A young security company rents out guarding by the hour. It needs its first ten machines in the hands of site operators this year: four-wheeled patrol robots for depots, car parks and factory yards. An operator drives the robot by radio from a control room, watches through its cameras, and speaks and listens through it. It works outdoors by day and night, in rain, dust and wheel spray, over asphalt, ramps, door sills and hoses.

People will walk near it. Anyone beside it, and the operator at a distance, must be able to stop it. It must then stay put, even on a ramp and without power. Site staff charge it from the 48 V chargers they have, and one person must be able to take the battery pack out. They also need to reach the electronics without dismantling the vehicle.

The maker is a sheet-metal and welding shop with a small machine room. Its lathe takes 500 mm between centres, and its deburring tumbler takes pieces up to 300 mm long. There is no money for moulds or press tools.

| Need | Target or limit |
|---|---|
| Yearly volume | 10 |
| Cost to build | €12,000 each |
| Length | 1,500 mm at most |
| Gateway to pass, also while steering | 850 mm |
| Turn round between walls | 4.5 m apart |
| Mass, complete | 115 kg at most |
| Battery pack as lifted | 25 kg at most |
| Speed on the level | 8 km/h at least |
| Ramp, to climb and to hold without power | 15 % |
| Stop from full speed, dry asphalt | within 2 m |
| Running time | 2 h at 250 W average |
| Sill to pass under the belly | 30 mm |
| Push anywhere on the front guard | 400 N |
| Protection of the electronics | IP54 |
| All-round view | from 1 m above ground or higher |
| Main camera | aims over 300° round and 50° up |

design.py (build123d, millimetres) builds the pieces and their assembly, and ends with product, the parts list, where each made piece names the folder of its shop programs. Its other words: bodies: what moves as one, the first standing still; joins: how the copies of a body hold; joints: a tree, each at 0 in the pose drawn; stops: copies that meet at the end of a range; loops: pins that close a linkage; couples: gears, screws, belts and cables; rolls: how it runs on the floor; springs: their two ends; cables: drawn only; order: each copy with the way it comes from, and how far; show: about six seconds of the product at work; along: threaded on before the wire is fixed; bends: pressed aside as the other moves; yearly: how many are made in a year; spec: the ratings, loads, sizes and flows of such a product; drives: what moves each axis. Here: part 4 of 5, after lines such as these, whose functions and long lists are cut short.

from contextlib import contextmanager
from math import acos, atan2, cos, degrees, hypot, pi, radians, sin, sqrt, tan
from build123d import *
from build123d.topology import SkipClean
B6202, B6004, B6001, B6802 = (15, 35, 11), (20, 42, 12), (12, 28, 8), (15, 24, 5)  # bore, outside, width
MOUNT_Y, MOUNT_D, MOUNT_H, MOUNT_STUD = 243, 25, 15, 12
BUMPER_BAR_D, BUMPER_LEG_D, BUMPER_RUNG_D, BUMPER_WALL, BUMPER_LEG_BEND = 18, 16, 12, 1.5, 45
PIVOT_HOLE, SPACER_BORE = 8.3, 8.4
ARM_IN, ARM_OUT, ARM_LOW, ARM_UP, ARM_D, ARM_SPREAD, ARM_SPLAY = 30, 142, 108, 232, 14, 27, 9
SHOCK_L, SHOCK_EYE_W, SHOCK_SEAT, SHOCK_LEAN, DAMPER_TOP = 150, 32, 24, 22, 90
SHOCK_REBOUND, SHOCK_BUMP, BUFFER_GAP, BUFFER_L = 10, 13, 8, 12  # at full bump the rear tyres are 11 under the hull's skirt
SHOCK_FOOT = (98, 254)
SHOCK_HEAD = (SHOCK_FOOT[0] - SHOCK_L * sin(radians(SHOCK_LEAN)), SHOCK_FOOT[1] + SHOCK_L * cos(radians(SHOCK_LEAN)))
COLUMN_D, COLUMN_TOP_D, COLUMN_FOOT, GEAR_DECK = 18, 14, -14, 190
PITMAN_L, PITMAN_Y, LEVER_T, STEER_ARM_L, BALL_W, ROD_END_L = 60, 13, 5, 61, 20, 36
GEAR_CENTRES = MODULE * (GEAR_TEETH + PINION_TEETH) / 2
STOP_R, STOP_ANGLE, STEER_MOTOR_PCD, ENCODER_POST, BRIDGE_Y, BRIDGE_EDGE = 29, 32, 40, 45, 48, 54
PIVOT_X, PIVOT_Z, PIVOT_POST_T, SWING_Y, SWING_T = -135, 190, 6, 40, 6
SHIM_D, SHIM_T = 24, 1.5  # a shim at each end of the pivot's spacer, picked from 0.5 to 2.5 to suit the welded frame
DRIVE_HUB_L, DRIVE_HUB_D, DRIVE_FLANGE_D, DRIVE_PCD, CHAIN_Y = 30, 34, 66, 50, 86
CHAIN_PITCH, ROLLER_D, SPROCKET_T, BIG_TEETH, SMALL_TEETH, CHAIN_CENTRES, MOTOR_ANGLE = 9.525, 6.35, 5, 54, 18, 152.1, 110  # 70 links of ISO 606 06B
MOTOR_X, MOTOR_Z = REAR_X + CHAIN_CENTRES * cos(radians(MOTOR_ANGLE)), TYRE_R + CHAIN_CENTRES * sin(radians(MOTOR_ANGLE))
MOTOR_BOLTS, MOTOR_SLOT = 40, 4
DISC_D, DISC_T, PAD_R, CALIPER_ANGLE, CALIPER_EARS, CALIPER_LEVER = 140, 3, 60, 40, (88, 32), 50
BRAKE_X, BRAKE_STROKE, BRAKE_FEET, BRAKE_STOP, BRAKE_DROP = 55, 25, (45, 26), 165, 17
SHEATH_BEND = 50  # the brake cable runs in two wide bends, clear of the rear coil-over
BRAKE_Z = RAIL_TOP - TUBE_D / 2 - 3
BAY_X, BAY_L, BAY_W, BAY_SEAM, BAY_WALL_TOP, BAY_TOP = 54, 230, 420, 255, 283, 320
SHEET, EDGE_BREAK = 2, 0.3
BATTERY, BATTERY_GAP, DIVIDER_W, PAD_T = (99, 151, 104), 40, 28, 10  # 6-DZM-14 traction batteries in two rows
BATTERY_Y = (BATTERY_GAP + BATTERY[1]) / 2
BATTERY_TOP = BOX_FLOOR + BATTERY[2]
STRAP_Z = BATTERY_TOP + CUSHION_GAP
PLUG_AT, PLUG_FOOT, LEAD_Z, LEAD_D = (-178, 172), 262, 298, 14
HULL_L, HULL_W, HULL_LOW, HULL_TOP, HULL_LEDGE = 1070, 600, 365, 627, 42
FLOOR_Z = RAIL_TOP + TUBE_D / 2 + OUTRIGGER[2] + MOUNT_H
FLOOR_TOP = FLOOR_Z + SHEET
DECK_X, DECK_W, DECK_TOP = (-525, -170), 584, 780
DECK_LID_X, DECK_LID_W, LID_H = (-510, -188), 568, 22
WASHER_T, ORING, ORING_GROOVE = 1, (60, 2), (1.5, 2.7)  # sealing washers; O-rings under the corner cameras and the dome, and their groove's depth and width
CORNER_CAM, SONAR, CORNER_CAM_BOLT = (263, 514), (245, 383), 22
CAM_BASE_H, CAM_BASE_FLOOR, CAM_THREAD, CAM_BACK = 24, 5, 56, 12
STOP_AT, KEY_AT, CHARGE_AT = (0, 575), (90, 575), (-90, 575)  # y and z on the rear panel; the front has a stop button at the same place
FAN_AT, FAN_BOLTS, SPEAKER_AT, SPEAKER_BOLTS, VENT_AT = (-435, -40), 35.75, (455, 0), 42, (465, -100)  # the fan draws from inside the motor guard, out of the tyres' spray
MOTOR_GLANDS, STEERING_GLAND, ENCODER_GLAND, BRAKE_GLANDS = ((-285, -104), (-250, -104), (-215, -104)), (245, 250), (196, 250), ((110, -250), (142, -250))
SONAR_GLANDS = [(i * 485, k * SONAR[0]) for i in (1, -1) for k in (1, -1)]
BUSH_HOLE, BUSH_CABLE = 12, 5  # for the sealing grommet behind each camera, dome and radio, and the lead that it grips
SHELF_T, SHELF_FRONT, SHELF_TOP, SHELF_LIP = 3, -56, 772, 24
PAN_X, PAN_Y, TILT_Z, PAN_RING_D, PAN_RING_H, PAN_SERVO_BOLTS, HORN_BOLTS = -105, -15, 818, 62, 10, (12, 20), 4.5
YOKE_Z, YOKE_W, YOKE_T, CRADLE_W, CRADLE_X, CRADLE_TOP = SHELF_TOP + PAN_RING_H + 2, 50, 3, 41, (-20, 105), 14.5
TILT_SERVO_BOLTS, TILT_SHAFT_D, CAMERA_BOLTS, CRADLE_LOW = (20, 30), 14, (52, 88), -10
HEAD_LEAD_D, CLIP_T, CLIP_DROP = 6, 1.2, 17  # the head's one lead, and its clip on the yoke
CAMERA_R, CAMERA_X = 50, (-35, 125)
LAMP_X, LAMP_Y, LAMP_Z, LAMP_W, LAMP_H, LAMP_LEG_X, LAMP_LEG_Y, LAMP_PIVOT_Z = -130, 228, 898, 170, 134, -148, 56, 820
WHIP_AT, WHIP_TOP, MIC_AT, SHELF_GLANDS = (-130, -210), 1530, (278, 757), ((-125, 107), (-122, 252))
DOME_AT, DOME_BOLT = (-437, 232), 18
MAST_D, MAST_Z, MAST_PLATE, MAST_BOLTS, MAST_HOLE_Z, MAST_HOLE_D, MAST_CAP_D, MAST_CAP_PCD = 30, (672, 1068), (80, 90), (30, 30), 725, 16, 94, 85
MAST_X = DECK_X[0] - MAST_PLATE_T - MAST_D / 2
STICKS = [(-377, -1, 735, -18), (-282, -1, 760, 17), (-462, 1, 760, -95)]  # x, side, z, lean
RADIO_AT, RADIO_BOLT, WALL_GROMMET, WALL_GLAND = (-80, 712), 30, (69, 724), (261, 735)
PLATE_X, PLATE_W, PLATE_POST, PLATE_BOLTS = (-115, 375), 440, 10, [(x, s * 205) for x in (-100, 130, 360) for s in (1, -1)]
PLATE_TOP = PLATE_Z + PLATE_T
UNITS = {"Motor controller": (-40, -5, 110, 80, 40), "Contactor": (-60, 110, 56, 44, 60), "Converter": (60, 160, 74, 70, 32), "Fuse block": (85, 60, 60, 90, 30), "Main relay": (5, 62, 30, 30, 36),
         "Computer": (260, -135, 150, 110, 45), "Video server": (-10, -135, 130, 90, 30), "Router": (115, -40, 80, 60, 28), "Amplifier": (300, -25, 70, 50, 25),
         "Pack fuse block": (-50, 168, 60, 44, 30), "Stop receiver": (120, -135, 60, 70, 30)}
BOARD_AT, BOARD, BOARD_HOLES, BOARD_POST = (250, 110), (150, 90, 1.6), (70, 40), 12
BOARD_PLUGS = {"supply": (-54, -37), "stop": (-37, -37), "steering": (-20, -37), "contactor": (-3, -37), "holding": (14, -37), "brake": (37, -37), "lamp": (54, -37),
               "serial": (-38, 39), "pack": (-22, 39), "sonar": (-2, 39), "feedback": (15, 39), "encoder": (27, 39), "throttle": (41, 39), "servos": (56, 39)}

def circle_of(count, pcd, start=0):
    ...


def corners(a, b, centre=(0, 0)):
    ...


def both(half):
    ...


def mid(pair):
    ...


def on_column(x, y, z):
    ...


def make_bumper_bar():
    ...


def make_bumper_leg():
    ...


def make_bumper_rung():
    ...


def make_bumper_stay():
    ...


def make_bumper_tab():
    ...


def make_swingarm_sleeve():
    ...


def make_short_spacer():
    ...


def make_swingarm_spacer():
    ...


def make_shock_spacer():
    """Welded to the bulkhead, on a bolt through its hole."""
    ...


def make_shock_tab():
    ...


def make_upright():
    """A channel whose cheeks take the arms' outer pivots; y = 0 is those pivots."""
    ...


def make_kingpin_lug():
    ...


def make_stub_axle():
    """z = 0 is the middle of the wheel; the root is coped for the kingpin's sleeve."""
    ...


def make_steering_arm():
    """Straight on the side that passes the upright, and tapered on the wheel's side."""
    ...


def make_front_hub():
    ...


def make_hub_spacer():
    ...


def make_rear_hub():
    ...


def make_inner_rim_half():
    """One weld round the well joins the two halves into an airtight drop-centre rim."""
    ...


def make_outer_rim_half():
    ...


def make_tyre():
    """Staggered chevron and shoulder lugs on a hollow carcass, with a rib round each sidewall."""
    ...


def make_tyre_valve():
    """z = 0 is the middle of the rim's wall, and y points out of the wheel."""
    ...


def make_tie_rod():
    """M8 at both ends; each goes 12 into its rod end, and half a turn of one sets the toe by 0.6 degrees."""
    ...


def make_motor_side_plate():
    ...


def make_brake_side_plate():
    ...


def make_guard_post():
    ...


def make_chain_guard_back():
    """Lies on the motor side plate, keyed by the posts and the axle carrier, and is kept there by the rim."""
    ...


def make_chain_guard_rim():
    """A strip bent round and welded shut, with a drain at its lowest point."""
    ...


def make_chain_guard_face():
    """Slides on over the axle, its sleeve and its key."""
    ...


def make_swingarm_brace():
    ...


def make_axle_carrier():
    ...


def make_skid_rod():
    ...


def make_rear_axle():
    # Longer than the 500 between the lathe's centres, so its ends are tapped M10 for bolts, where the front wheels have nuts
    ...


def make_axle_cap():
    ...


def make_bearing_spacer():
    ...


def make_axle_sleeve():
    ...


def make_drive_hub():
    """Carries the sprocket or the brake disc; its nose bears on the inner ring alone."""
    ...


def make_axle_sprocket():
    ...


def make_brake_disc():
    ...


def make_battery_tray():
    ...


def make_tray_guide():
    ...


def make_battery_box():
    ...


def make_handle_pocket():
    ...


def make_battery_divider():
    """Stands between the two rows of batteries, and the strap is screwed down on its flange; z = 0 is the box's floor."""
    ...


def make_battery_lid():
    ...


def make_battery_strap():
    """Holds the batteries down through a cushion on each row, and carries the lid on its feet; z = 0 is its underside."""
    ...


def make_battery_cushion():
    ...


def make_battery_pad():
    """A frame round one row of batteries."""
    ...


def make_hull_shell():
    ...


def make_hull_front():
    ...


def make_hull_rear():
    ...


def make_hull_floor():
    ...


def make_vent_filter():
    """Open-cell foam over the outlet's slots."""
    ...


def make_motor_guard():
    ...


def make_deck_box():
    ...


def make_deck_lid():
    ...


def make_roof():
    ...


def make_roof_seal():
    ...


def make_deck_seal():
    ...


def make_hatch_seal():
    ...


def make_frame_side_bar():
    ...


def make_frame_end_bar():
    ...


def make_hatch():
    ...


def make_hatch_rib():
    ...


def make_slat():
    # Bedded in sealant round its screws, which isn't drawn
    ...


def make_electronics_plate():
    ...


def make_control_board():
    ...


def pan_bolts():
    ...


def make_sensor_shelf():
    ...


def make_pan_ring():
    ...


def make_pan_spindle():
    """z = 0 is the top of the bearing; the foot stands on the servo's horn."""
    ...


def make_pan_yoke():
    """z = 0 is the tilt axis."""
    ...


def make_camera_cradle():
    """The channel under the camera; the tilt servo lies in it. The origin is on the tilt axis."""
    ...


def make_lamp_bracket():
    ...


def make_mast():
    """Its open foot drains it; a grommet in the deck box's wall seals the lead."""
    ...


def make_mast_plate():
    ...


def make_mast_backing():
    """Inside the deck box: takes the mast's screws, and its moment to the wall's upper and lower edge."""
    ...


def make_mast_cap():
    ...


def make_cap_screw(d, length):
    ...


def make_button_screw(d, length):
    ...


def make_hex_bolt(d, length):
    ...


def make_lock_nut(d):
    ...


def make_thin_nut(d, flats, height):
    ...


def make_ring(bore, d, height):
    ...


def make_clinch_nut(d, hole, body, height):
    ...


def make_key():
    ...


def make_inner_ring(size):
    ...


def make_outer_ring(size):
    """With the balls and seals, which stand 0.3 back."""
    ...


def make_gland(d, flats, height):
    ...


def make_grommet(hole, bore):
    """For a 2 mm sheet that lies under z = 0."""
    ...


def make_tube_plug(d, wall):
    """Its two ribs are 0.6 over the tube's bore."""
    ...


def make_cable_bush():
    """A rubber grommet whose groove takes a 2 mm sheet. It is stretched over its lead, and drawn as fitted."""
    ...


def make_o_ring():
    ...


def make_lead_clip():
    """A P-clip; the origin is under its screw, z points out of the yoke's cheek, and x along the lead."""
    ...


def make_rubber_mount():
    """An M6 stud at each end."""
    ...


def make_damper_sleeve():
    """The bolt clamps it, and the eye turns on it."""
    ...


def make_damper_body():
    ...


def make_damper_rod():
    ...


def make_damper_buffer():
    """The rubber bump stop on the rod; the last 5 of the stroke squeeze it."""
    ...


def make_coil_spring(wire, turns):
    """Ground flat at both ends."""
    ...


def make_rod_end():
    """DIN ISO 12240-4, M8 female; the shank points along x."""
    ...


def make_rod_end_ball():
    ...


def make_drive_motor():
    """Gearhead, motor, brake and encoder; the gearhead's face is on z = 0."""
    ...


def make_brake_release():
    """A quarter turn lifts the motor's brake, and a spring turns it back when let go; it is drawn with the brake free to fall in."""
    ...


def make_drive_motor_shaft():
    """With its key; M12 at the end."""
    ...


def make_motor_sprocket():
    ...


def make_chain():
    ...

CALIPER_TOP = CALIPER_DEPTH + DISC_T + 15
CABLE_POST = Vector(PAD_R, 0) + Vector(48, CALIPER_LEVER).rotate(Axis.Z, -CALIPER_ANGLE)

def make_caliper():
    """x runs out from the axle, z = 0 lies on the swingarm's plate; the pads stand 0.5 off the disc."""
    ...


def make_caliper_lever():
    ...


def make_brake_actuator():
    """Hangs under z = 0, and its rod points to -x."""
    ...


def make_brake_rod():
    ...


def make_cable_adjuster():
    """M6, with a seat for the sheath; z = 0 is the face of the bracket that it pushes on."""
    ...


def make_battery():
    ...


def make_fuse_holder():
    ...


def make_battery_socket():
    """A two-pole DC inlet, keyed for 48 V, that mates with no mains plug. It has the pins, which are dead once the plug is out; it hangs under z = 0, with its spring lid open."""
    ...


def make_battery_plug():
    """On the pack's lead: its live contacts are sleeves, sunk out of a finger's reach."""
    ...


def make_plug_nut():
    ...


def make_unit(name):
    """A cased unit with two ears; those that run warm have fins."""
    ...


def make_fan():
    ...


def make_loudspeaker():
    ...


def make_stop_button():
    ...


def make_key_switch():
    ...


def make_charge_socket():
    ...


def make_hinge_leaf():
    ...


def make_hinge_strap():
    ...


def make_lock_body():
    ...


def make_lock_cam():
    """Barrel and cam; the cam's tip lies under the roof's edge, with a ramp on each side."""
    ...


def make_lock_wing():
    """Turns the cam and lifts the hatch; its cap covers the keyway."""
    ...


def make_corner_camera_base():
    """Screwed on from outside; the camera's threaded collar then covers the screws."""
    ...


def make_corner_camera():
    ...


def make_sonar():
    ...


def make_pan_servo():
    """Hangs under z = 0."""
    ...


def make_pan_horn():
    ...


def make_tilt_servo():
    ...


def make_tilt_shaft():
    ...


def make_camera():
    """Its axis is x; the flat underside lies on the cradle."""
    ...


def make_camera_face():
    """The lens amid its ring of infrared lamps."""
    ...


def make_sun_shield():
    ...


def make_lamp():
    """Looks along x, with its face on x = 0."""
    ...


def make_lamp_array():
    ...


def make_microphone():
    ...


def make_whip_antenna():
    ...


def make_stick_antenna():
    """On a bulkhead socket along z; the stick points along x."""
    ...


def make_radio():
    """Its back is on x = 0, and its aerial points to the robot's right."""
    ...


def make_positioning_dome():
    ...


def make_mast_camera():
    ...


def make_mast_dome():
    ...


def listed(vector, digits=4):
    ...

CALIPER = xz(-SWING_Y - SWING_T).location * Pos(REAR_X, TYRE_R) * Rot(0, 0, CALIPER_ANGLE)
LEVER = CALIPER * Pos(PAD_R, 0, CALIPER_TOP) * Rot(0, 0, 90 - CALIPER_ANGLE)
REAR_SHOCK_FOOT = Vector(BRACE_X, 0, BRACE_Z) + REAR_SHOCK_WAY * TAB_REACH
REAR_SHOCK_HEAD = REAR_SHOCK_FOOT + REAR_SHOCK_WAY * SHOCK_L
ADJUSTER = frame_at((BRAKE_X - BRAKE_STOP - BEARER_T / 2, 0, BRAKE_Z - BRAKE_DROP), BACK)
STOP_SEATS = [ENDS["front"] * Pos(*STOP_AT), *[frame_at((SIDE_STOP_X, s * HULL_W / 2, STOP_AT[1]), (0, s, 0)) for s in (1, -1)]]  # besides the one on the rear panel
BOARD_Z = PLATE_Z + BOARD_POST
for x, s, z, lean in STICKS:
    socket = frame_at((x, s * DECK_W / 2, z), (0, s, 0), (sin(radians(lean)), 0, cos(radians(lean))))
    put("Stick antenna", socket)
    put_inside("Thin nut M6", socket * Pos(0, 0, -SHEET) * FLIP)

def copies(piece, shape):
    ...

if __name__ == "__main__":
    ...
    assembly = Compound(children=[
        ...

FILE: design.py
        *copies("Short spacer", make_short_spacer()),  # Short spacer
        *copies("Bolt M8x110", make_hex_bolt(8, 110)),  # Bolt M8x110
        *copies("Lock nut M8", make_lock_nut(8)),  # Lock nut M8
        *copies("Shock tab", make_shock_tab()),  # Shock tab
        *copies("Front damper body", make_damper_body()),  # Front damper body
        *copies("Front damper rod", make_damper_rod()),  # Front damper rod
        *copies("Front damper buffer", make_damper_buffer()),  # Front damper buffer
        *copies("Front spring", make_coil_spring(5, 8)),  # Front spring
        *copies("Front damper sleeve", make_damper_sleeve()),  # Front damper sleeve
        *copies("Bolt M8x55", make_hex_bolt(8, 55)),  # Bolt M8x55
        *copies("Shock spacer", make_shock_spacer()),  # Shock spacer
        *copies("Upright", make_upright()),  # Upright
        *copies("Kingpin lug", make_kingpin_lug()),  # Kingpin lug
        *copies("Bolt M8x60", make_hex_bolt(8, 60)),  # Bolt M8x60
        *copies("Steering arm", make_steering_arm()),  # Steering arm
        *copies("Stub axle", make_stub_axle()),  # Stub axle
        *copies("Tie rod", make_tie_rod()),  # Tie rod
        *copies("Thin nut M8", make_thin_nut(8, 13, 4)),  # Thin nut M8
        *copies("Rod end", make_rod_end()),  # Rod end
        *copies("Rod end ball", make_rod_end_ball()),  # Rod end ball
        *copies("Bolt M8x35", make_hex_bolt(8, 35)),  # Bolt M8x35
        *copies("Swingarm brace", make_swingarm_brace()),  # Swingarm brace
        *copies("Motor side plate", make_motor_side_plate()),  # Motor side plate
        *copies("Brake side plate", make_brake_side_plate()),  # Brake side plate
        *copies("Swingarm sleeve", make_swingarm_sleeve()),  # Swingarm sleeve
        *copies("Axle carrier", make_axle_carrier()),  # Axle carrier
        *copies("Skid rod", make_skid_rod()),  # Skid rod
        *copies("Guard post", make_guard_post()),  # Guard post
        *copies("Chain guard back", make_chain_guard_back()),  # Chain guard back
        *copies("Chain guard rim", make_chain_guard_rim()),  # Chain guard rim
        *copies("Chain guard face", make_chain_guard_face()),  # Chain guard face
        *copies("Swingarm spacer", make_swingarm_spacer()),  # Swingarm spacer
        *copies("Bearing 6004 inner ring", make_inner_ring(B6004)),  # Bearing 6004 inner ring
        *copies("Bearing 6004 outer ring", make_outer_ring(B6004)),  # Bearing 6004 outer ring
        *copies("Bearing spacer", make_bearing_spacer()),  # Bearing spacer
        *copies("Rear axle", make_rear_axle()),  # Rear axle
        *copies("Key", make_key()),  # Key
        *copies("Drive hub", make_drive_hub()),  # Drive hub
        *copies("Axle sprocket", make_axle_sprocket()),  # Axle sprocket
        *copies("Cap screw M6x12, thread lock", make_cap_screw(6, 12)),  # Cap screw M6x12, thread lock
        *copies("Axle sleeve", make_axle_sleeve()),  # Axle sleeve
        *copies("Brake disc", make_brake_disc()),  # Brake disc
        *copies("Drive motor", make_drive_motor()),  # Drive motor
        *copies("Drive motor shaft", make_drive_motor_shaft()),  # Drive motor shaft
        *copies("Brake release lever", make_brake_release()),  # Brake release lever
        *copies("Washer M8", make_ring(8.4, 16, 1.6)),  # Washer M8
        *copies("Bolt M8x20, thread lock", make_hex_bolt(8, 20)),  # Bolt M8x20, thread lock
        *copies("Motor sprocket", make_motor_sprocket()),  # Motor sprocket
        *copies("Washer M12", make_ring(13, 24, 2.5)),  # Washer M12
        *copies("Lock nut M12", make_lock_nut(12)),  # Lock nut M12
        *copies("Chain", make_chain()),  # Chain
        *copies("Brake caliper", make_caliper()),  # Brake caliper
        *copies("Caliper lever", make_caliper_lever()),  # Caliper lever
        *copies("Cap screw M6x14, thread lock", make_cap_screw(6, 14)),  # Cap screw M6x14, thread lock
        *copies("Swingarm shim", make_ring(SPACER_BORE, SHIM_D, SHIM_T)),  # Swingarm shim
        *copies("Bolt M8x180", make_hex_bolt(8, 180)),  # Bolt M8x180
        *copies("Rear damper body", make_damper_body()),  # Rear damper body
        *copies("Rear damper rod", make_damper_rod()),  # Rear damper rod
        *copies("Rear damper buffer", make_damper_buffer()),  # Rear damper buffer
        *copies("Rear spring", make_coil_spring(6, 9)),  # Rear spring
        *copies("Rear damper sleeve", make_damper_sleeve()),  # Rear damper sleeve
        *copies("Brake actuator", make_brake_actuator()),  # Brake actuator
        *copies("Brake actuator rod", make_brake_rod()),  # Brake actuator rod
        *copies("Screw M5x10, thread lock", make_button_screw(5, 10)),  # Screw M5x10, thread lock
        *copies("Cable adjuster", make_cable_adjuster()),  # Cable adjuster
        *copies("Thin nut M6", make_thin_nut(6, 10, 3.2)),  # Thin nut M6
        *copies("Bumper bar", make_bumper_bar()),  # Bumper bar
        *copies("Bumper leg", make_bumper_leg()),  # Bumper leg
        *copies("Bumper rung", make_bumper_rung()),  # Bumper rung
        *copies("Bumper stay", make_bumper_stay()),  # Bumper stay
        *copies("Bumper tab", make_bumper_tab()),  # Bumper tab
        *copies("Bumper plug", make_tube_plug(BUMPER_BAR_D, BUMPER_WALL)),  # Bumper plug
        *copies("Bolt M8x20", make_hex_bolt(8, 20)),  # Bolt M8x20
        *copies("Battery tray", make_battery_tray()),  # Battery tray
        *copies("Tray guide", make_tray_guide()),  # Tray guide
        *copies("Bolt M6x16", make_hex_bolt(6, 16)),  # Bolt M6x16
        *copies("Battery box", make_battery_box()),  # Battery box
        *copies("Handle pocket", make_handle_pocket()),  # Handle pocket
        *copies("Battery divider", make_battery_divider()),  # Battery divider
        *copies("Clinch nut M6", make_clinch_nut(6, 8.7, 11, 4)),  # Clinch nut M6
        *copies("Battery pad", make_battery_pad()),  # Battery pad
        *copies("Battery", make_battery()),  # Battery
        *copies("Battery strap", make_battery_strap()),  # Battery strap
        *copies("Battery cushion", make_battery_cushion()),  # Battery cushion
        *copies("Clinch nut M4", make_clinch_nut(4, 5.4, 7.9, 2)),  # Clinch nut M4
        *copies("Main fuse block", make_fuse_holder()),  # Main fuse block
        *copies("Screw M4x8, thread lock", make_button_screw(4, 8)),  # Screw M4x8, thread lock
        *copies("Battery lid", make_battery_lid()),  # Battery lid
        *copies("Gland M20", make_gland(20, 24, 28)),  # Gland M20
        *copies("Gland nut M20", make_thin_nut(20, 24, 5)),  # Gland nut M20
        *copies("Screw M5x12, thread lock", make_button_screw(5, 12)),  # Screw M5x12, thread lock
        *copies("Front hub", make_front_hub()),  # Front hub
        *copies("Bearing 6202 inner ring", make_inner_ring(B6202)),  # Bearing 6202 inner ring
        *copies("Bearing 6202 outer ring", make_outer_ring(B6202)),  # Bearing 6202 outer ring
        *copies("Hub spacer", make_hub_spacer()),  # Hub spacer
        *copies("Inner rim half", make_inner_rim_half()),  # Inner rim half
        *copies("Outer rim half", make_outer_rim_half()),  # Outer rim half
        *copies("Tyre valve", make_tyre_valve()),  # Tyre valve
        *copies("Valve nut", make_thin_nut(10, 14, 5)),  # Valve nut
        *copies("Tyre", make_tyre()),  # Tyre
        *copies("Wheel screw M8x12, thread lock", make_button_screw(8, 12)),  # Wheel screw M8x12, thread lock
        *copies("Rear hub", make_rear_hub()),  # Rear hub
        *copies("Axle cap", make_axle_cap()),  # Axle cap
        *copies("Bolt M10x25, thread lock", make_hex_bolt(10, 25)),  # Bolt M10x25, thread lock
        *copies("Rubber mount", make_rubber_mount()),  # Rubber mount
        *copies("Hull shell", make_hull_shell()),  # Hull shell
        *copies("Hull floor", make_hull_floor()),  # Hull floor
        *copies("Hull front", make_hull_front()),  # Hull front
        *copies("Hull rear", make_hull_rear()),  # Hull rear
        *copies("Deck box", make_deck_box()),  # Deck box
        *copies("Mast backing", make_mast_backing()),  # Mast backing
        *copies("Standoff M4x22", make_ring(4, 7.1, LID_H)),  # Standoff M4x22
        *copies("Standoff M4x10", make_ring(4, 7.1, PLATE_POST)),  # Standoff M4x10
        *copies("Gland M16", make_gland(16, 19, 25)),  # Gland M16
        *copies("Gland nut M16", make_thin_nut(16, 22, 5)),  # Gland nut M16
        *copies("Gland M12", make_gland(12, 15, 22)),  # Gland M12
        *copies("Gland nut M12", make_thin_nut(12, 17, 5)),  # Gland nut M12
        *copies("Vent filter", make_vent_filter()),  # Vent filter
        *copies("Wall grommet", make_grommet(36, 24)),  # Wall grommet
        *copies("Motor guard", make_motor_guard()),  # Motor guard
        *copies("Screw M5x8, thread lock", make_button_screw(5, 8)),  # Screw M5x8, thread lock
        *copies("Battery socket", make_battery_socket()),  # Battery socket
        *copies("Screw M4x16", make_button_screw(4, 16)),  # Screw M4x16
        *copies("Lock nut M4", make_lock_nut(4)),  # Lock nut M4
        *copies("Fan", make_fan()),  # Fan
        *copies("Screw M4x35", make_button_screw(4, 35)),  # Screw M4x35
        *copies("Loudspeaker", make_loudspeaker()),  # Loudspeaker
        *copies("Cable bush", make_cable_bush()),  # Cable bush
        *copies("O-ring 60x2", make_o_ring()),  # O-ring 60x2
        *copies("Corner camera base", make_corner_camera_base()),  # Corner camera base
        *copies("Corner camera", make_corner_camera()),  # Corner camera
        *copies("Ultrasonic sensor", make_sonar()),  # Ultrasonic sensor
        *copies("Emergency stop button", make_stop_button()),  # Emergency stop button
        *copies("Panel nut M22", make_thin_nut(22, 27, 6)),  # Panel nut M22
        *copies("Key switch", make_key_switch()),  # Key switch
        *copies("Charge socket", make_charge_socket()),  # Charge socket
        *copies("Wide washer M6", make_ring(6.4, 18, 1.6)),  # Wide washer M6
        *copies("Battery plug", make_battery_plug()),  # Battery plug
        *copies("Battery plug nut", make_plug_nut()),  # Battery plug nut
        *copies("Electronics plate", make_electronics_plate()),  # Electronics plate
        *copies("Standoff M3x12", make_ring(3, 4.2, BOARD_POST)),  # Standoff M3x12
        *copies("Control board", make_control_board()),  # Control board
        *copies("Motor controller", make_unit("Motor controller")),  # Motor controller
        *copies("Contactor", make_unit("Contactor")),  # Contactor
        *copies("Converter", make_unit("Converter")),  # Converter
        *copies("Fuse block", make_unit("Fuse block")),  # Fuse block
        *copies("Main relay", make_unit("Main relay")),  # Main relay
        *copies("Computer", make_unit("Computer")),  # Computer
        *copies("Video server", make_unit("Video server")),  # Video server
        *copies("Router", make_unit("Router")),  # Router
        *copies("Amplifier", make_unit("Amplifier")),  # Amplifier
        *copies("Pack fuse block", make_unit("Pack fuse block")),  # Pack fuse block
        *copies("Stop receiver", make_unit("Stop receiver")),  # Stop receiver
        *copies("Screw M4x6, thread lock", make_button_screw(4, 6)),  # Screw M4x6, thread lock
        *copies("Roof seal", make_roof_seal()),  # Roof seal
        *copies("Roof", make_roof()),  # Roof
        *copies("Frame side bar", make_frame_side_bar()),  # Frame side bar
        *copies("Frame end bar", make_frame_end_bar()),  # Frame end bar
        *copies("Hatch seal", make_hatch_seal()),  # Hatch seal
        *copies("Hatch", make_hatch()),  # Hatch
        *copies("Slat", make_slat()),  # Slat
        *copies("Hatch rib", make_hatch_rib()),  # Hatch rib
        *copies("Lock body", make_lock_body()),  # Lock body
        *copies("Lock nut M19", make_thin_nut(19, 22, 3)),  # Lock nut M19
        *copies("Lock cam", make_lock_cam()),  # Lock cam
        *copies("Lock wing", make_lock_wing()),  # Lock wing
        *copies("Hinge leaf", make_hinge_leaf()),  # Hinge leaf
        *copies("Hinge strap", make_hinge_strap()),  # Hinge strap
        *copies("Sealing washer M4", make_ring(4.1, 9, WASHER_T)),  # Sealing washer M4
        *copies("Sealing washer M5", make_ring(5.1, 11, WASHER_T)),  # Sealing washer M5
        *copies("Radio modem", make_radio()),  # Radio modem
        *copies("Stick antenna", make_stick_antenna()),  # Stick antenna
        *copies("Mast", make_mast()),  # Mast
        *copies("Mast plate", make_mast_plate()),  # Mast plate
        *copies("Mast cap", make_mast_cap()),  # Mast cap
        *copies("Mast camera", make_mast_camera()),  # Mast camera
        *copies("Mast camera dome", make_mast_dome()),  # Mast camera dome
        *copies("Screw M3x12", make_button_screw(3, 12)),  # Screw M3x12
        *copies("Lock nut M3", make_lock_nut(3)),  # Lock nut M3
        *copies("Screw M5x16, thread lock", make_button_screw(5, 16)),  # Screw M5x16, thread lock
        *copies("Sensor shelf", make_sensor_shelf()),  # Sensor shelf
        *copies("Pan servo", make_pan_servo()),  # Pan servo
        *copies("Pan servo horn", make_pan_horn()),  # Pan servo horn
        *copies("Pan ring", make_pan_ring()),  # Pan ring
        *copies("Screw M3x20, thread lock", make_button_screw(3, 20)),  # Screw M3x20, thread lock
        *copies("Bearing 6802 inner ring", make_inner_ring(B6802)),  # Bearing 6802 inner ring
        *copies("Bearing 6802 outer ring", make_outer_ring(B6802)),  # Bearing 6802 outer ring
        *copies("Pan spindle", make_pan_spindle()),  # Pan spindle
        *copies("Pan yoke", make_pan_yoke()),  # Pan yoke
        *copies("Camera cradle", make_camera_cradle()),  # Camera cradle
        *copies("Camera", make_camera()),  # Camera
        *copies("Camera lens", make_camera_face()),  # Camera lens
        *copies("Camera sun shield", make_sun_shield()),  # Camera sun shield
        *copies("Tilt servo", make_tilt_servo()),  # Tilt servo
        *copies("Tilt servo shaft", make_tilt_shaft()),  # Tilt servo shaft
        *copies("Lead clip", make_lead_clip()),  # Lead clip
        *copies("Screw M3x8, thread lock", make_button_screw(3, 8)),  # Screw M3x8, thread lock
        *copies("Whip antenna", make_whip_antenna()),  # Whip antenna
        *copies("Microphone", make_microphone()),  # Microphone
        *copies("Lamp bracket", make_lamp_bracket()),  # Lamp bracket
        *copies("Infrared lamp", make_lamp()),  # Infrared lamp
        *copies("Lamp array", make_lamp_array()),  # Lamp array
        *copies("Deck seal", make_deck_seal()),  # Deck seal
        *copies("Deck lid", make_deck_lid()),  # Deck lid
        *copies("Positioning dome", make_positioning_dome()),  # Positioning dome
    ])


# Supply and signals. A cable is drawn as one, with all its cores
# 48 V, 26 A, 34 A for seconds: four batteries in series -> sealed 40 A main fuse -> lead of 2 x 6 mm2 -> 63 A plug -> pack fuse block. The one fuse guards feed and return.
#   The pack holds 672 Wh at the 2 h rate, so two hours at 250 W take three quarters of it.
# 48 V, 21 A, 29 A for seconds: 30 A slow fuse -> contactor -> motor controller -> drive motor (4 mm2 cores).
# 48 V, 5 A: 10 A fuse -> main relay -> converter, which cuts off at 42 V. 1 A fuse -> key switch -> the relay's coil and the board's pack voltage input; with the key out, nothing draws on the pack.
# 48 V, 2 A: charge socket -> 5 A fuse -> all four batteries. The charger's plug closes the motor controller's drive inhibit.
# 12 V, 17 A at most: converter -> fuse block -> computer, video server, router, amplifier, fan, stop receiver, the motor controller's logic, and the control board (10 A).
# 12 V, 6 A, switched: control board -> four stop buttons in series, joined at its stop plug -> stop receiver's contact -> steering bridge (2.9 A), contactor's coil, the motor brake's coil (1.7 A) and, through a 2 A fuse, both camera servos.
#   Any button, the operator's radio stop or a lost link so cuts travel, steering and camera head, and breaks the brake's coil, whatever the rolling motor feeds back.
# The disc brake's bridge (2.9 A) lies ahead of the buttons: the board applies the disc at every stop, with or without the chain, and lets it go once the robot stands on the motor's brake.
#   With its chain whole, a dead robot so rolls only while that brake's hand release is held; with a broken chain nothing holds it until the disc has its spring.
# The control board gives the motor controller throttle and direction and reads its speed pulses; the controller reads the drive encoder and reports counts, current and faults to the computer by RS-232.
# The board takes its orders by RS-232, switches the lamp, commands both servos, and reads steering encoder, brake potentiometer and ultrasonic sensors (0.5 A fuse, dividers).
# The video server feeds the six cameras; the amplifier has microphone and loudspeaker; the computer feeds the positioning dome;
# the router has two stick antennas and feeds the radio modem, which has the whip; the stop receiver has the third stick.
# The camera head has one lead: from the camera's back through a clip on the yoke, then in a loop on the shelf, under all that turns, long enough for 175 degrees each way.
#   The tilt servo plugs into the camera, and its cores run in that lead.
# Each lead to the chassis ends in its unit's own sealed plug, so the hull lifts off after six nuts; the plugs aren't drawn
def cable(d, *route, finish="black rubber", bend=None):
    """A cable through these corners, bent to 3.5 diameters or to bend; a body's name among them hands the points that follow to that body."""
    points, body = [], "frame"
    for item in route:
        body = item if isinstance(item, str) else body
        points += [] if isinstance(item, str) else [(body, Vector(item))]
    ways = [(b[1] - a[1]).normalized() for a, b in zip(points, points[1:])]
    through = [(*points[0], ways[0])]
    for (body, p), u, v in zip(points[1:], ways, ways[1:]):
        reach = (bend or 3.5 * d) * tan(radians(u.get_angle(v)) / 2)
        through += [(body, p - u * reach, u), (body, p + v * reach, v)] if reach > 0.5 else [(body, p, v)]
    through.append((*points[-1], ways[-1]))
    return {"d": d, "finish": finish, "through": [[body, listed(p, 1), listed(way, 3)] for body, p, way in through]}


def socket(name, u=0, v=0):
    """A point on top of a unit, or a plug of the control board."""
    if name in BOARD_PLUGS:
        return BOARD_AT[0] + BOARD_PLUGS[name][0], BOARD_AT[1] + BOARD_PLUGS[name][1], BOARD_Z + BOARD[2]
    x, y, length, _, height = UNITS[name]
    return x + u * length / 2, y + v, PLATE_TOP + height


def drop(point, level):
    """The last two corners of a cable that runs at this level and comes down on a point."""
    return (point[0], point[1], level), point


def link(d, a, b, level, finish="black rubber"):
    return cable(d, *drop(a, level)[::-1], *drop(b, level), finish=finish)


def from_deck(y, z, level, end):
    """Inside the deck box at this y and z, down through the hull's top, and on to a point."""
    return (-225, y, z), (-225, y, level), *drop(end, level)


RED, GREY = "red rubber", "grey rubber"
POLE = lambda x, s: (BAY_X + x, s * (BATTERY_Y + 61), BATTERY_TOP + 5)
NEAR_POLE, FAR_POLE, FUSE_TOP = BATTERY[0] / 2 - 30, BATTERY[0] / 2 + 30, STRAP_Z + SHEET + 24
INLET = lambda x, y: (PLUG_AT[0] + x, PLUG_AT[1] + y, FLOOR_Z + 14)
LEVER_TIP, POST = (LEVER * Pos(CALIPER_LEVER, 0, 2.5)).position, (CALIPER * Pos(CABLE_POST.X, CABLE_POST.Y, CALIPER_TOP + 2.5)).position
BRAKE_LINE, CAMERA_Z, WALL = BRAKE_Z - BRAKE_DROP, TILT_Z + CRADLE_TOP + CAMERA_R, DECK_X[1]
(GX, GY), (LX, LY), (WY, WZ) = *SHELF_GLANDS, WALL_GROMMET
SHEATH = [(ADJUSTER * Pos(0, 0, 13)).position, (-174, 0, BRAKE_LINE), "swingarm", POST + Vector(70, 0, 0), POST + Vector(5, 0, 0)]
CLIP_Y, CLIP_Z, ON_SHELF = PAN_Y + YOKE_W / 2 + CLIP_T + HEAD_LEAD_D / 2, TILT_Z - CLIP_DROP, SHELF_TOP + HEAD_LEAD_D / 2
CABLES = [
    *[link(5, POLE(-NEAR_POLE, s), POLE(NEAR_POLE, s), 284, RED) for s in (1, -1)], link(5, POLE(FAR_POLE, 1), POLE(FAR_POLE, -1), 290, RED),
    *[cable(5, *drop(POLE(-FAR_POLE, s), 308)[::-1], (BAY_X - 35, s * 125, 308), *drop((BAY_X - 6, s * 14, FUSE_TOP), 308), finish=finish) for s, finish in ((1, "black rubber"), (-1, RED))],
    cable(LEAD_D, (BAY_X, 27, 281), (BAY_X, 60, 281), (BAY_X, 110, LEAD_Z), (BAY_X, PLUG_AT[1], LEAD_Z), (-133, PLUG_AT[1], LEAD_Z), (-112, 240, 178), (*PLUG_AT, 178), (*PLUG_AT, FLOOR_Z - 158), finish=GREY, bend=3 * LEAD_D),
    link(10, INLET(0, 0), socket("Pack fuse block", -0.6, 0), 530, RED),
    link(8, socket("Pack fuse block", -0.2, -12), socket("Contactor", -0.6, -14), 560, RED), link(8, socket("Contactor", 0.5, -8), socket("Motor controller", -0.85, 25), 565, RED),
    link(5, socket("Pack fuse block", 0.6, -10), socket("Main relay", -0.5, 8), 550, RED), link(5, socket("Main relay", 0.5, 8), socket("Converter", -0.8, -15), 535, RED),
    link(5, socket("Converter", -0.8, 15), socket("Fuse block", -0.5, 30), 542, RED), link(3, socket("Main relay", 0.5, -8), socket("pack"), 588), link(3, socket("Pack fuse block", 0.6, 10), socket("Motor controller", -0.85, 35), 580),
    *[link(4, socket("Fuse block", 0.5, 36 - 18 * k), end, 530 + 6 * k, RED) for k, end in enumerate((socket("supply"), socket("Amplifier", -0.5, 10), socket("Computer", -0.9, 40), socket("Router", 0.5, 15), socket("Video server", 0.8, 30)))],
    link(3, socket("Fuse block", -0.5, -30), (FAN_AT[0] + 39, FAN_AT[1] + 24, FLOOR_TOP + 25), 553, RED), link(3, socket("Fuse block", -0.5, -10), socket("Motor controller", -0.85, 17), 523, RED),
    link(3, socket("Fuse block", 0, -36), socket("Stop receiver", -0.6, 20), 520, RED), link(4, socket("stop"), socket("Stop receiver", 0.6, 20), 582), link(4, socket("Motor controller", -0.85, -1), socket("Computer", -0.9, -12), 560),
    link(4, socket("contactor"), socket("Contactor", 0.5, 10), 560), link(4, socket("throttle"), socket("Motor controller", -0.85, 8), 575), link(4, socket("serial"), socket("Computer", -0.9, 20), 566),
    link(5, socket("Computer", -0.9, 0), socket("Router", 0.5, -15), 540, GREY), link(5, socket("Video server", 0.8, 5), socket("Router", -0.6, -15), 530, GREY), link(3, socket("Computer", -0.9, -25), socket("Amplifier", 0, -10), 530),
    link(3, socket("Amplifier", 0.6, 0), (*SPEAKER_AT, FLOOR_TOP + 44), 525),
    *[cable(4, (seat * Pos(0, 0, -40)).position, (seat * Pos(0, 0, -80)).position, *drop(socket("stop"), 586)) for seat in STOP_SEATS],
    *[cable(4, (-HULL_L / 2 + 40, *at), (-420, *at), (-300, at[0], level), *drop(end, level)) for at, level, end in ((STOP_AT, 600, socket("stop")), (KEY_AT, 592, socket("Main relay", -0.5, -8)), (CHARGE_AT, 560, socket("Pack fuse block", 0, 14)))],
    cable(9, *drop(socket("Motor controller", -0.85, -28), 545)[::-1], (*MOTOR_GLANDS[0], 545), (*MOTOR_GLANDS[0], 345), "swingarm", (-377, -104, 382), (MOTOR_X + 28, -110, MOTOR_Z + 31), finish=RED),
    cable(5, *drop(socket("Motor controller", -0.85, -10), 530)[::-1], (*MOTOR_GLANDS[1], 530), (*MOTOR_GLANDS[1], 345), (-350, -116, 345), "swingarm", (-375, -116, MOTOR_Z), (MOTOR_X + 42, -116, MOTOR_Z)),
    cable(4, *drop(socket("holding"), 594)[::-1], (*MOTOR_GLANDS[2], 594), (*MOTOR_GLANDS[2], 318), (-335, -108, 318), "swingarm", (-370, -108, MOTOR_Z - 15), (MOTOR_X + 39, -108, MOTOR_Z - 15)),
    cable(5, *drop(socket("steering"), 530)[::-1], (*STEERING_GLAND, 530), (*STEERING_GLAND, 400), (262, 90, 330), (285, 70, 261), on_column(GEAR_CENTRES, 19, 96)),
    cable(4, *drop(socket("encoder"), 520)[::-1], (*ENCODER_GLAND, 520), (*ENCODER_GLAND, 422), on_column(0, 0, 280), on_column(0, 0, GEAR_DECK + ENCODER_POST + 14)),
    *[cable(4, *drop(socket(plug), level)[::-1], (*at, level), (*at, 360), (BRAKE_X + x, -60, 360), (BRAKE_X + x, -18, 360)) for at, (plug, level, x) in zip(BRAKE_GLANDS, (("brake", 552, 67), ("feedback", 558, 75)))],
    cable(5, *SHEATH, bend=SHEATH_BEND), cable(2, "brake rod", (BRAKE_X - 140, 0, BRAKE_LINE), "frame", (BRAKE_X - BRAKE_STOP + 20, 0, BRAKE_LINE), *SHEATH, "caliper lever", LEVER_TIP, finish="steel", bend=SHEATH_BEND),
    *[cable(3, (x / 485 * (HULL_L / 2 - 16), y, SONAR[1]), (x, y, SONAR[1]), (x, y, 580), *drop(socket("sonar"), 580)) for x, y in SONAR_GLANDS],
    *[cable(BUSH_CABLE, (i * (HULL_L / 2 + CAM_BACK), k * CORNER_CAM[0], CORNER_CAM[1]), (i * 500, k * CORNER_CAM[0], CORNER_CAM[1]), (i * 440, k * 230, 608), *drop(socket("Video server", 0.2 * i, 15 * k), 608)) for i in (1, -1) for k in (1, -1)],
    cable(HEAD_LEAD_D, "tilt", (PAN_X + CAMERA_X[0] - 6, PAN_Y, CAMERA_Z - 8), (-178, PAN_Y, CAMERA_Z - 8), (-184, CLIP_Y + 16, 838), "pan", (-150, CLIP_Y, CLIP_Z), (-76, CLIP_Y, CLIP_Z),
          "frame", (-72, 66, ON_SHELF), (-72, 192, ON_SHELF), (GX, 192, ON_SHELF), (GX, GY + 38, ON_SHELF), (GX, GY + 38, 813), (GX, GY, 813), (GX, GY, 700), (GX, WY, WZ - 5),
          *from_deck(WY, WZ - 5, 590, socket("Video server", -0.7, 20)), bend=3 * HEAD_LEAD_D),
    cable(3, "tilt", (PAN_X + 35, PAN_Y, TILT_Z), *drop((PAN_X + mid(CAMERA_BOLTS), PAN_Y, TILT_Z + CRADLE_TOP), TILT_Z)), link(3, socket("Video server", -0.7, 32), socket("servos"), 572),
    cable(3, (PAN_X - 17, 15, 745), (-140, 15, 745), (-145, WY - 6, WZ + 4), *from_deck(WY - 6, WZ + 4, 584, socket("servos"))),
    cable(4, (LAMP_X - 14, LY + 10, LAMP_Z - LAMP_H / 2), (LAMP_X - 8, LY + 6, 815), (LX, LY, 808), (LX, LY, 735), (-135, 182, 708), (-135, WY + 6, WZ + 3), *from_deck(WY + 6, WZ + 3, 596, socket("lamp"))),
    cable(3, (SHELF_FRONT - 11, *MIC_AT), (-90, *MIC_AT), (-115, *WALL_GLAND), (-205, *WALL_GLAND), (-225, 230, WALL_GLAND[1]), *from_deck(230, 700, 602, socket("Amplifier", -0.5, -10))[1:]),
    cable(3, (*WHIP_AT, SHELF_TOP - 12), (*WHIP_AT, 728), (-152, -160, 726), (-152, RADIO_AT[0] - 52, 726)),
    cable(BUSH_CABLE, (WALL + 7, *RADIO_AT), *from_deck(*RADIO_AT, 570, socket("Router", -0.6, 15)), finish=GREY),
    *[cable(3, (x, s * (DECK_W / 2 - 10), z), (x, s * 215, z), (x, s * 215, 614), *drop(end, 614))
      for (x, s, z, _), end in zip(STICKS, (socket("Router", -0.2), socket("Stop receiver", 0, -20), socket("Router", 0.2)))],
    cable(BUSH_CABLE, (*DOME_AT, DECK_TOP + LID_H + 7), (*DOME_AT, 578), *drop(socket("Computer", -0.9, -42), 578)),
    cable(BUSH_CABLE, (MAST_X, 0, MAST_Z[1] + SHELF_T), (MAST_X, 0, MAST_HOLE_Z), (-470, 0, MAST_HOLE_Z), (-470, 0, 612), *drop(socket("Video server", -0.7, -20), 612)),
]

STEEL, S355, C45, STAINLESS, DEEP_DRAWING = "mild steel S235", "structural steel S355", "steel C45", "stainless steel 304", "steel DC01"
PANEL, BAR, ACETAL, NYLON, FOAM, LAMINATE = "aluminium 5052-H32", "aluminium 6061-T6", "acetal (POM)", "PA12", "foam", "FR4"
BLACK, CHARCOAL, SAND, SILVER, SLATE = "black paint", "#2a2b2e paint", "#b08a6a paint", "#c9ccd1 paint", "#3a3550 paint"
ZINC, OLIVE, OILED, BRIGHT, BUSH, SPONGE, GREEN = "zinc steel", "#57523c paint", "blackened steel", "aluminium", "black plastic", "black rubber", "green plastic"


def made(material, finish, *names):
    return {name: {"folder": name.lower().replace(" ", "_"), "material": material, "finish": finish} for name in names}


def thread(d, start, end, male=False, pitch=None):
    return {"male": male, "d": d, "pitch": pitch or {3: 0.5, 4: 0.7, 5: 0.8, 6: 1, 8: 1.25, 12: 1.75}[d], "from": listed(start), "to": listed(end)}


def tapped(d, points, z0, z1):
    return [thread(d, (*p, z0), (*p, z1)) for p in points]


def bought(name, grams, finish="black plastic", threads=(), **more):
    return {"bought": name, "grams": grams, "finish": finish, **({"threads": list(threads)} if threads else {}), **more}


FRONT_SHOCK, REAR_SHOCK = (f"coil-over damper 150 mm with bump rubber, spring {rate} N/mm, free length 115" for rate in (22, 45))
DRIVE_MOTOR = "geared DC motor 48 V 800 W, 15 N m at 500 rpm, with encoder, suppression and spring-applied brake 24 N m with 12 V coil and spring-return hand release"  # at its 6:1 gearhead's shaft
STEERING_MOTOR = "geared DC motor 12 V 18 W, 8 N m at 15 rpm, with suppression and a slip clutch set to 12 N m"
BRAKE_ACTUATOR = "linear actuator 12 V, 500 N, 25 mm stroke, self-locking worm, with end switches and potentiometer"
PAN_SERVO, TILT_SERVO = "sealed worm servo 12 V, 2 N m, with absolute encoder", "compact sealed worm servo 12 V, 2 N m, with absolute encoder"
DECK_CAMERA, LAMP, MAST_CAMERA = "outdoor zoom camera 12 V 6 W with infrared ring, sun shield and auxiliary socket", "infrared LED floodlight 12 V 15 W", "panoramic dome camera 12 V 3 W"
ROD_END, CALIPER_UNIT, HINGE = "rod end M8 female with spacer ball, DIN ISO 12240-4", "cable disc brake caliper", "adjustable torque hinge 44 mm, 2 N m"
PLUG, CAM_LOCK = "DC battery plug 48 V 63 A, 2 poles, keyed, with touch-proof sleeves", "cam lock 19 mm for a double-D hole, with keyed wing knob, cap and gasket, IP65"
PIECES = {
    **made(STEEL, BLACK, "Frame loop", "Cross tube", "Bulkhead", "Pivot post", "Outrigger", "Tray bearer", "Foot plate", "Foot cup", "Brake bracket",
           "Upper lug", "Lower lug", "Rear shock tab", "Bumper bar", "Bumper leg", "Bumper rung", "Bumper stay", "Bumper tab", "Long sleeve",
           "Short sleeve", "Arm tube", "Shock tab", "Upright", "Kingpin lug", "Swingarm sleeve", "Swingarm brace", "Motor side plate", "Brake side plate",
           "Axle carrier", "Skid rod", "Gear plate", "Shock spacer", "Guard post"),
    **made(S355, BLACK, "Stub axle", "Steering arm"),
    **made(S355, ZINC, "Steering column", "Pan yoke", "Lamp bracket"),
    **made(STEEL, ZINC, "Pitman plate", "Axle cap", "Long spacer", "Short spacer", "Swingarm spacer", "Hub spacer", "Bearing spacer", "Axle sleeve"),
    **made(C45, ZINC, "Tie rod", "Rear axle", "Drive hub"),
    **made(C45, OLIVE, "Rear hub"),
    **made(C45, OILED, "Steering gear", "Steering pinion", "Axle sprocket"),
    **made(STAINLESS, STAINLESS, "Brake disc"),
    **made(ACETAL, BUSH, "Pivot bush", "Column bush"),
    **made(DEEP_DRAWING, SILVER, "Inner rim half", "Outer rim half"),
    **made(NYLON, BUSH, "Gear cover"),
    **made(BAR, OLIVE, "Front hub"),
    **made(BAR, BRIGHT, "Frame side bar", "Frame end bar", "Mast", "Pan ring", "Pan spindle", "Magnet holder"),
    **made(BAR, SLATE, "Slat"),
    **made(PANEL, BRIGHT, "Battery tray", "Roof", "Deck lid", "Hatch", "Hatch rib", "Sensor shelf", "Camera cradle", "Mast plate", "Mast cap",
           "Electronics plate", "Encoder bridge", "Battery strap", "Tray guide"),
    **made(PANEL, CHARCOAL, "Battery box", "Handle pocket", "Battery divider", "Battery lid", "Motor guard",
           "Chain guard back", "Chain guard rim", "Chain guard face"),
    **made(PANEL, SAND, "Hull shell", "Hull front", "Hull rear", "Hull floor", "Deck box", "Mast backing"),
    **made(FOAM, SPONGE, "Battery pad", "Battery cushion", "Vent filter", "Roof seal", "Deck seal", "Hatch seal"),
    **made(LAMINATE, GREEN, "Control board"),
    **{name.format(size): {"bought": f"{norm} {size}", "finish": STAINLESS} for name, norm, sizes in (
        ("Bolt {}", "ISO4017", "M6x16 M6x20 M8x20 M8x35 M8x55 M8x60 M8x110 M8x180"), ("Bolt {}, thread lock", "ISO4017", "M8x20 M10x25"), ("Cap screw {}, thread lock", "ISO4762", "M6x12 M6x14"),
        ("Wheel screw {}, thread lock", "ISO7380", "M8x12"), ("Screw {}, thread lock", "ISO7380", "M3x6 M3x8 M3x20 M4x6 M4x8 M4x10 M5x8 M5x10 M5x12 M5x16"), ("Screw {}", "ISO7380", "M3x12 M4x16 M4x35"),
        ("Lock nut {}", "ISO10511", "M3 M4 M6 M8 M12"), ("Thin nut {}", "ISO4035", "M6 M8"), ("Washer {}", "ISO7089", "M8 M12")) for size in sizes.split()},

    **{f"{kind} {size}": {"bought": f"{norm} {size}"} for kind, norm, sizes in (
        ("Clinch nut", "CLINCH", "M4 M5 M6"), ("Standoff", "STANDOFF", "M3x12 M4x10 M4x22")) for size in sizes.split()},
    **{f"Gland M{d}": {"bought": f"GLAND M{d}", "finish": "#d0d3d4 plastic"} for d in (12, 16)},
    "O-ring 60x2": {"bought": "ORING 60x2", "material": "rubber EPDM"},
    **{f"Sealing washer M{d}": bought(f"bonded sealing washer M{d}, stainless with EPDM lip", 0.5, STAINLESS) for d in (4, 5)},
    **{f"Bearing {number} {which} ring": {"bought": f"BEARING {number}-2RS"} for number in (6001, 6004, 6202, 6802) for which in ("inner", "outer")},
    "Magnet": {"bought": "MAGNET 6x3", "finish": "chrome"},  # magnetised across its diameter
    "Rail plug": bought("ribbed tube plug 20 x 2", 2, material="TPE"), "Bumper plug": bought("ribbed tube plug 18 x 1.5", 1.5, material="TPE"), "Outrigger plug": bought("ribbed tube plug 30 x 20 x 1.5", 4, material="TPE"),
    "Cable bush": bought("sealing grommet for a 12 mm hole and a 5 mm lead, IP67", 1, SPONGE, material="rubber EPDM"),
    "Lead clip": bought("P-clip for a 6 mm lead", 0.5, material="PA6"),
    # The pins are sold 0.4 over their holes, and are drawn as fitted, without their slit
    **{piece: bought(f"spring pin ISO 8752 {size}", grams, STAINLESS) for piece, size, grams in (("Stop pin", "6 x 20", 2.8), ("Gear pin", "5 x 28", 2.7), ("Pinion pin", "4 x 20", 1.2))},
    "Swingarm shim": bought("shim washer 8.4 x 24 x 1.5, from a set of 0.5 to 2.5 in steps of 0.25", 4.7, STAINLESS, material=STAINLESS),
    "Wide washer M6": bought("wide washer ISO 7093 M6", 2.8, STAINLESS),
    "Gland M20": bought("cable gland M20 x 1.5 for 10 to 14 mm", 12, "grey plastic", [thread(20, (0, 0, 0), (0, 0, -8), True, 1.5)]),
    "Cable adjuster": bought("brake cable adjuster M6 for 5 mm sheath", 7, ZINC, [thread(6, (0, 0, 10), (0, 0, -16), True)]),
    "Key": bought("parallel key DIN 6885 A 6 x 6 x 25", 7, "steel", material=C45),
    "Encoder post": bought("hexagon spacer M4 x 45, female at both ends", 15, ZINC, tapped(4, [(0, 0)], 0, ENCODER_POST)),
    **{f"Gland nut M{d}": bought(f"gland lock nut M{d} x 1.5", 2, "grey plastic", [thread(d, (0, 0, 0), (0, 0, 5), pitch=1.5)]) for d in (12, 16, 20)},
    "Panel nut M22": bought("panel nut M22 x 1", 4, threads=[thread(22, (0, 0, 0), (0, 0, 6), pitch=1)]),
    "Lock nut M19": bought("cam lock nut M19 x 1", 3, ZINC, [thread(19, (0, 0, 0), (0, 0, 3), pitch=1)]),
    "Wall grommet": bought("grommet for a 36 mm hole", 6, SPONGE, material="rubber EPDM"),
    "Rubber mount": bought("vibration mount 25 x 15 with two M6 studs", 22, SPONGE, [thread(6, (0, 0, z), (0, 0, z + way * MOUNT_STUD), True) for z, way in ((0, -1), (MOUNT_H, 1))]),
    "Tyre": bought("tubeless quad tyre 13 x 5.00-6", 1750, "#2b2a28 rubber", material="rubber NR"),
    "Tyre valve": bought("clamp-in tyre valve, bent 45 degrees, with seal and cap", 9, BLACK, [thread(10, (0, 0, -1), (0, 0, -8), True, 1)]),
    "Valve nut": bought("valve nut M10 x 1", 2, BLACK, [thread(10, (0, 0, 0), (0, 0, 5), pitch=1)]),
    **{f"{kind} {part}": bought(name, grams, finish, material=material) for kind, name, colour, coil in (("Front", FRONT_SHOCK, "#d19a2a paint", 130), ("Rear", REAR_SHOCK, BLACK, 210))
       for part, grams, finish, material in (("damper body", 150, BLACK, STEEL), ("damper sleeve", 25, ZINC, STEEL), ("damper rod", 130, "chrome", C45), ("damper buffer", 3, SPONGE, "rubber NR"),
                                             ("spring", coil, colour, "spring steel"))},
    "Rod end": bought(ROD_END, 32, ZINC, [thread(8, (ROD_END_L, 0, 0), (ROD_END_L - 16, 0, 0))]), "Rod end ball": bought(ROD_END, 12, "steel"),
    "Steering motor": bought(STEERING_MOTOR, 1100, BLACK, tapped(4, circle_of(4, STEER_MOTOR_PCD, 45), 0, -10)), "Steering motor shaft": bought(STEERING_MOTOR, 30, "steel"),
    "Steering encoder": bought("magnetic absolute encoder 5 V, 12 bit, sealed", 20),
    "Drive motor": bought(DRIVE_MOTOR, 5400, BLACK, tapped(8, corners(MOTOR_BOLTS, MOTOR_BOLTS), 0, -18)),
    "Drive motor shaft": bought(DRIVE_MOTOR, 120, "steel", [thread(12, (0, 0, CHAIN_Y - SWING_Y + SPROCKET_T - 1), (0, 0, CHAIN_Y - SWING_Y + SPROCKET_T + 19), True)]),
    "Brake release lever": bought(DRIVE_MOTOR, 40, ZINC),
    "Motor sprocket": bought("sprocket 06B-1, 18 teeth, bore 14 with keyway", 170, OILED, material=C45),
    "Chain": bought("roller chain 06B-1, 70 links", 275, OILED, material=C45),
    "Brake caliper": bought(CALIPER_UNIT, 380, BLACK), "Caliper lever": bought(CALIPER_UNIT, 45, ZINC),
    "Brake actuator": bought(BRAKE_ACTUATOR, 820, BRIGHT), "Brake actuator rod": bought(BRAKE_ACTUATOR, 80, "steel"),
    "Battery": bought("sealed lead traction battery 6-DZM-14, 12 V 14 Ah at the 2 h rate", 4600),
    "Main fuse block": bought("sealed, ignition-protected fuse and terminal block, 58 V, 40 A slow", 70),
    "Battery socket": bought("DC battery inlet 48 V 63 A, 2 poles, keyed, with spring lid", 220, "#c0281e plastic"),
    "Battery plug": bought(PLUG, 240, "#c0281e plastic"), "Battery plug nut": bought(PLUG, 15, "white plastic"),
    "Pack fuse block": bought("fuse block 58 V with return bar, 30 A slow, 10 A, 5 A and 1 A", 90),
    "Motor controller": bought("regenerative reversing motor controller 48 V 40 A with encoder input, RS-232, drive inhibit and 12 V logic supply", 480, BRIGHT), "Contactor": bought("contactor 48 V 80 A, coil 12 V", 330),
    "Converter": bought("DC-DC converter 48 V to 12 V, 20 A, with cut-off at 42 V", 300, BRIGHT), "Fuse block": bought("blade fuse block, 8 ways, 12 V", 130), "Main relay": bought("power relay 60 V DC 20 A, coil 48 V", 45),
    "Stop receiver": bought("radio emergency stop receiver 12 V 2 W, 2.4 GHz, fail-safe contact 10 A, external antenna", 160, "#d8b020 plastic"),
    "Computer": bought("fanless computer 12 V 20 W", 850, CHARCOAL), "Video server": bought("video server 12 V 8 W, 6 channels with supply outputs for the cameras", 380, "grey paint"),
    "Router": bought("wireless router with Ethernet switch 12 V 6 W, external antennas", 180, "#28508c paint"), "Amplifier": bought("audio amplifier 12 V 15 W with microphone input", 110),
    "Fan": bought("filter fan 80 mm, 12 V 2 W, with finger guard", 85),
    "Loudspeaker": bought("weatherproof loudspeaker 100 mm, 8 ohm 15 W", 380),
    **{piece: bought(name, 55, finish, [thread(22, (0, 0, 0), (0, 0, -14), True, 1)]) for piece, name, finish in (
        ("Emergency stop button", "emergency stop button 22 mm, 10 A, IP65", "#c0281e plastic"), ("Key switch", "key switch 22 mm, IP65", "chrome"), ("Charge socket", "charge socket 22 mm with cap, 5 A", "black plastic"))},
    "Hinge leaf": bought(HINGE, 30, "stainless steel"), "Hinge strap": bought(HINGE, 25, "stainless steel"),
    "Lock body": bought(CAM_LOCK, 22, "chrome", [thread(19, (0, 0, 0), (0, 0, -11), True, 1)]), "Lock cam": bought(CAM_LOCK, 16, "chrome"), "Lock wing": bought(CAM_LOCK, 35, "chrome"),
    "Corner camera": bought("vandal-proof bullet camera 12 V 2 W, IP66", 220, "#1b1b1e paint", [thread(CAM_THREAD, (0, 0, CAM_BASE_H), (0, 0, CAM_BACK), True, 1.5)]),
    "Corner camera base": bought("wall base M56 x 1.5, sold with the bullet", 70, "#1b1b1e paint", [thread(CAM_THREAD, (0, 0, CAM_BASE_H), (0, 0, CAM_BASE_FLOOR + 3), pitch=1.5)]),
    "Ultrasonic sensor": bought("ultrasonic range sensor 12 V, snap-in", 12, material="ABS"),
    "Pan servo": bought(PAN_SERVO, 150, threads=tapped(3, pan_bolts(), 0, -10)), "Pan servo horn": bought(PAN_SERVO, 10, BRIGHT, tapped(3, [(0, y) for y in both(HORN_BOLTS)], SHELF_T - 0.5, -8)),
    "Tilt servo": bought(TILT_SERVO, 70, threads=[thread(3, (x, -CRADLE_W / 2 + SHEET, 0), (x, CRADLE_W / 2 - SHEET, 0)) for x in TILT_SERVO_BOLTS]),
    "Tilt servo shaft": bought(TILT_SERVO, 16, BRIGHT, [thread(3, (0, -YOKE_W / 2 + YOKE_T, z), (0, YOKE_W / 2 - YOKE_T, z)) for z in both(HORN_BOLTS)]),
    "Camera": bought(DECK_CAMERA, 760, "#6b7078 paint", tapped(4, [(x, 0) for x in CAMERA_BOLTS], -CAMERA_R, 8 - CAMERA_R)),
    "Camera lens": bought(DECK_CAMERA, 40, "#8f8a84 plastic"), "Camera sun shield": bought(DECK_CAMERA, 140, "#7d93ad paint"),
    "Infrared lamp": bought(LAMP, 850, BLACK, [thread(5, (LAMP_LEG_X - LAMP_X, s * (LAMP_LEG_Y - SHELF_T / 2), LAMP_PIVOT_Z - LAMP_Z), (LAMP_LEG_X - LAMP_X, s * (LAMP_LEG_Y - 11.5), LAMP_PIVOT_Z - LAMP_Z)) for s in (1, -1)]),
    "Lamp array": bought(LAMP, 90, "#c8c8b8 plastic"),
    "Microphone": bought("weatherproof microphone with M8 stem", 20, "#d8d8d8 plastic", [thread(8, (0, 0, 0), (0, 0, -11), True)]),
    "Whip antenna": bought("whip antenna with loading coil and M12 stud", 190, threads=[thread(12, (0, 0, 0), (0, 0, -12), True, 1.5)]),
    "Stick antenna": bought("stick antenna 2.4 GHz with elbow and bulkhead socket", 18, threads=[thread(6, (0, 0, 0), (0, 0, -10), True)]),
    "Radio modem": bought("sealed radio modem 12 V 5 W with aerial", 220, threads=[thread(4, (0, y, 0), (10, y, 0)) for y in both(RADIO_BOLT)]),
    "Positioning dome": bought("GPS receiver in a dome, 5 V", 180, "#8d8d98 plastic", tapped(4, [(x, 0) for x in both(DOME_BOLT)], 0, 10)),
    "Mast camera": bought(MAST_CAMERA, 170, "#2c2e33 paint"), "Mast camera dome": bought(MAST_CAMERA, 40, "chrome"),
}


def hinge(name, on_body, moves, at, axis, limits=None, **more):
    return {"name": name, "type": "hinge", "on": on_body, "moves": moves, "at": listed(at), "axis": listed(axis, 6), **({"range": list(limits)} if limits else {}), **more}


def slide(name, on_body, moves, at, axis, limits=None, **more):
    return {**hinge(name, on_body, moves, at, axis, limits, **more), "type": "slide"}


def loop(a, b, at, axis, **more):
    return {"between": [a, b], "at": listed(at), "axis": listed(axis, 6), **more}


def swing_limits(pivot, foot, head, turn):
    """The angles about a pivot at which a coil-over between foot and head meets its two stops."""
    a, b = hypot(foot[0] - pivot[0], foot[1] - pivot[1]), hypot(head[0] - pivot[0], head[1] - pivot[1])
    angle = lambda length: degrees(acos((a * a + b * b - length * length) / (2 * a * b)))
    return sorted(round(turn * (angle(SHOCK_L) - angle(SHOCK_L + travel)), 2) for travel in (SHOCK_REBOUND, -SHOCK_BUMP))


FRONT_TRAVEL = swing_limits((ARM_IN, ARM_UP), SHOCK_FOOT, SHOCK_HEAD, 1)
REAR_TRAVEL = swing_limits((PIVOT_X, PIVOT_Z), (REAR_SHOCK_FOOT.X, REAR_SHOCK_FOOT.Z), (REAR_SHOCK_HEAD.X, REAR_SHOCK_HEAD.Z), 1)
HATCH_OPEN = 152
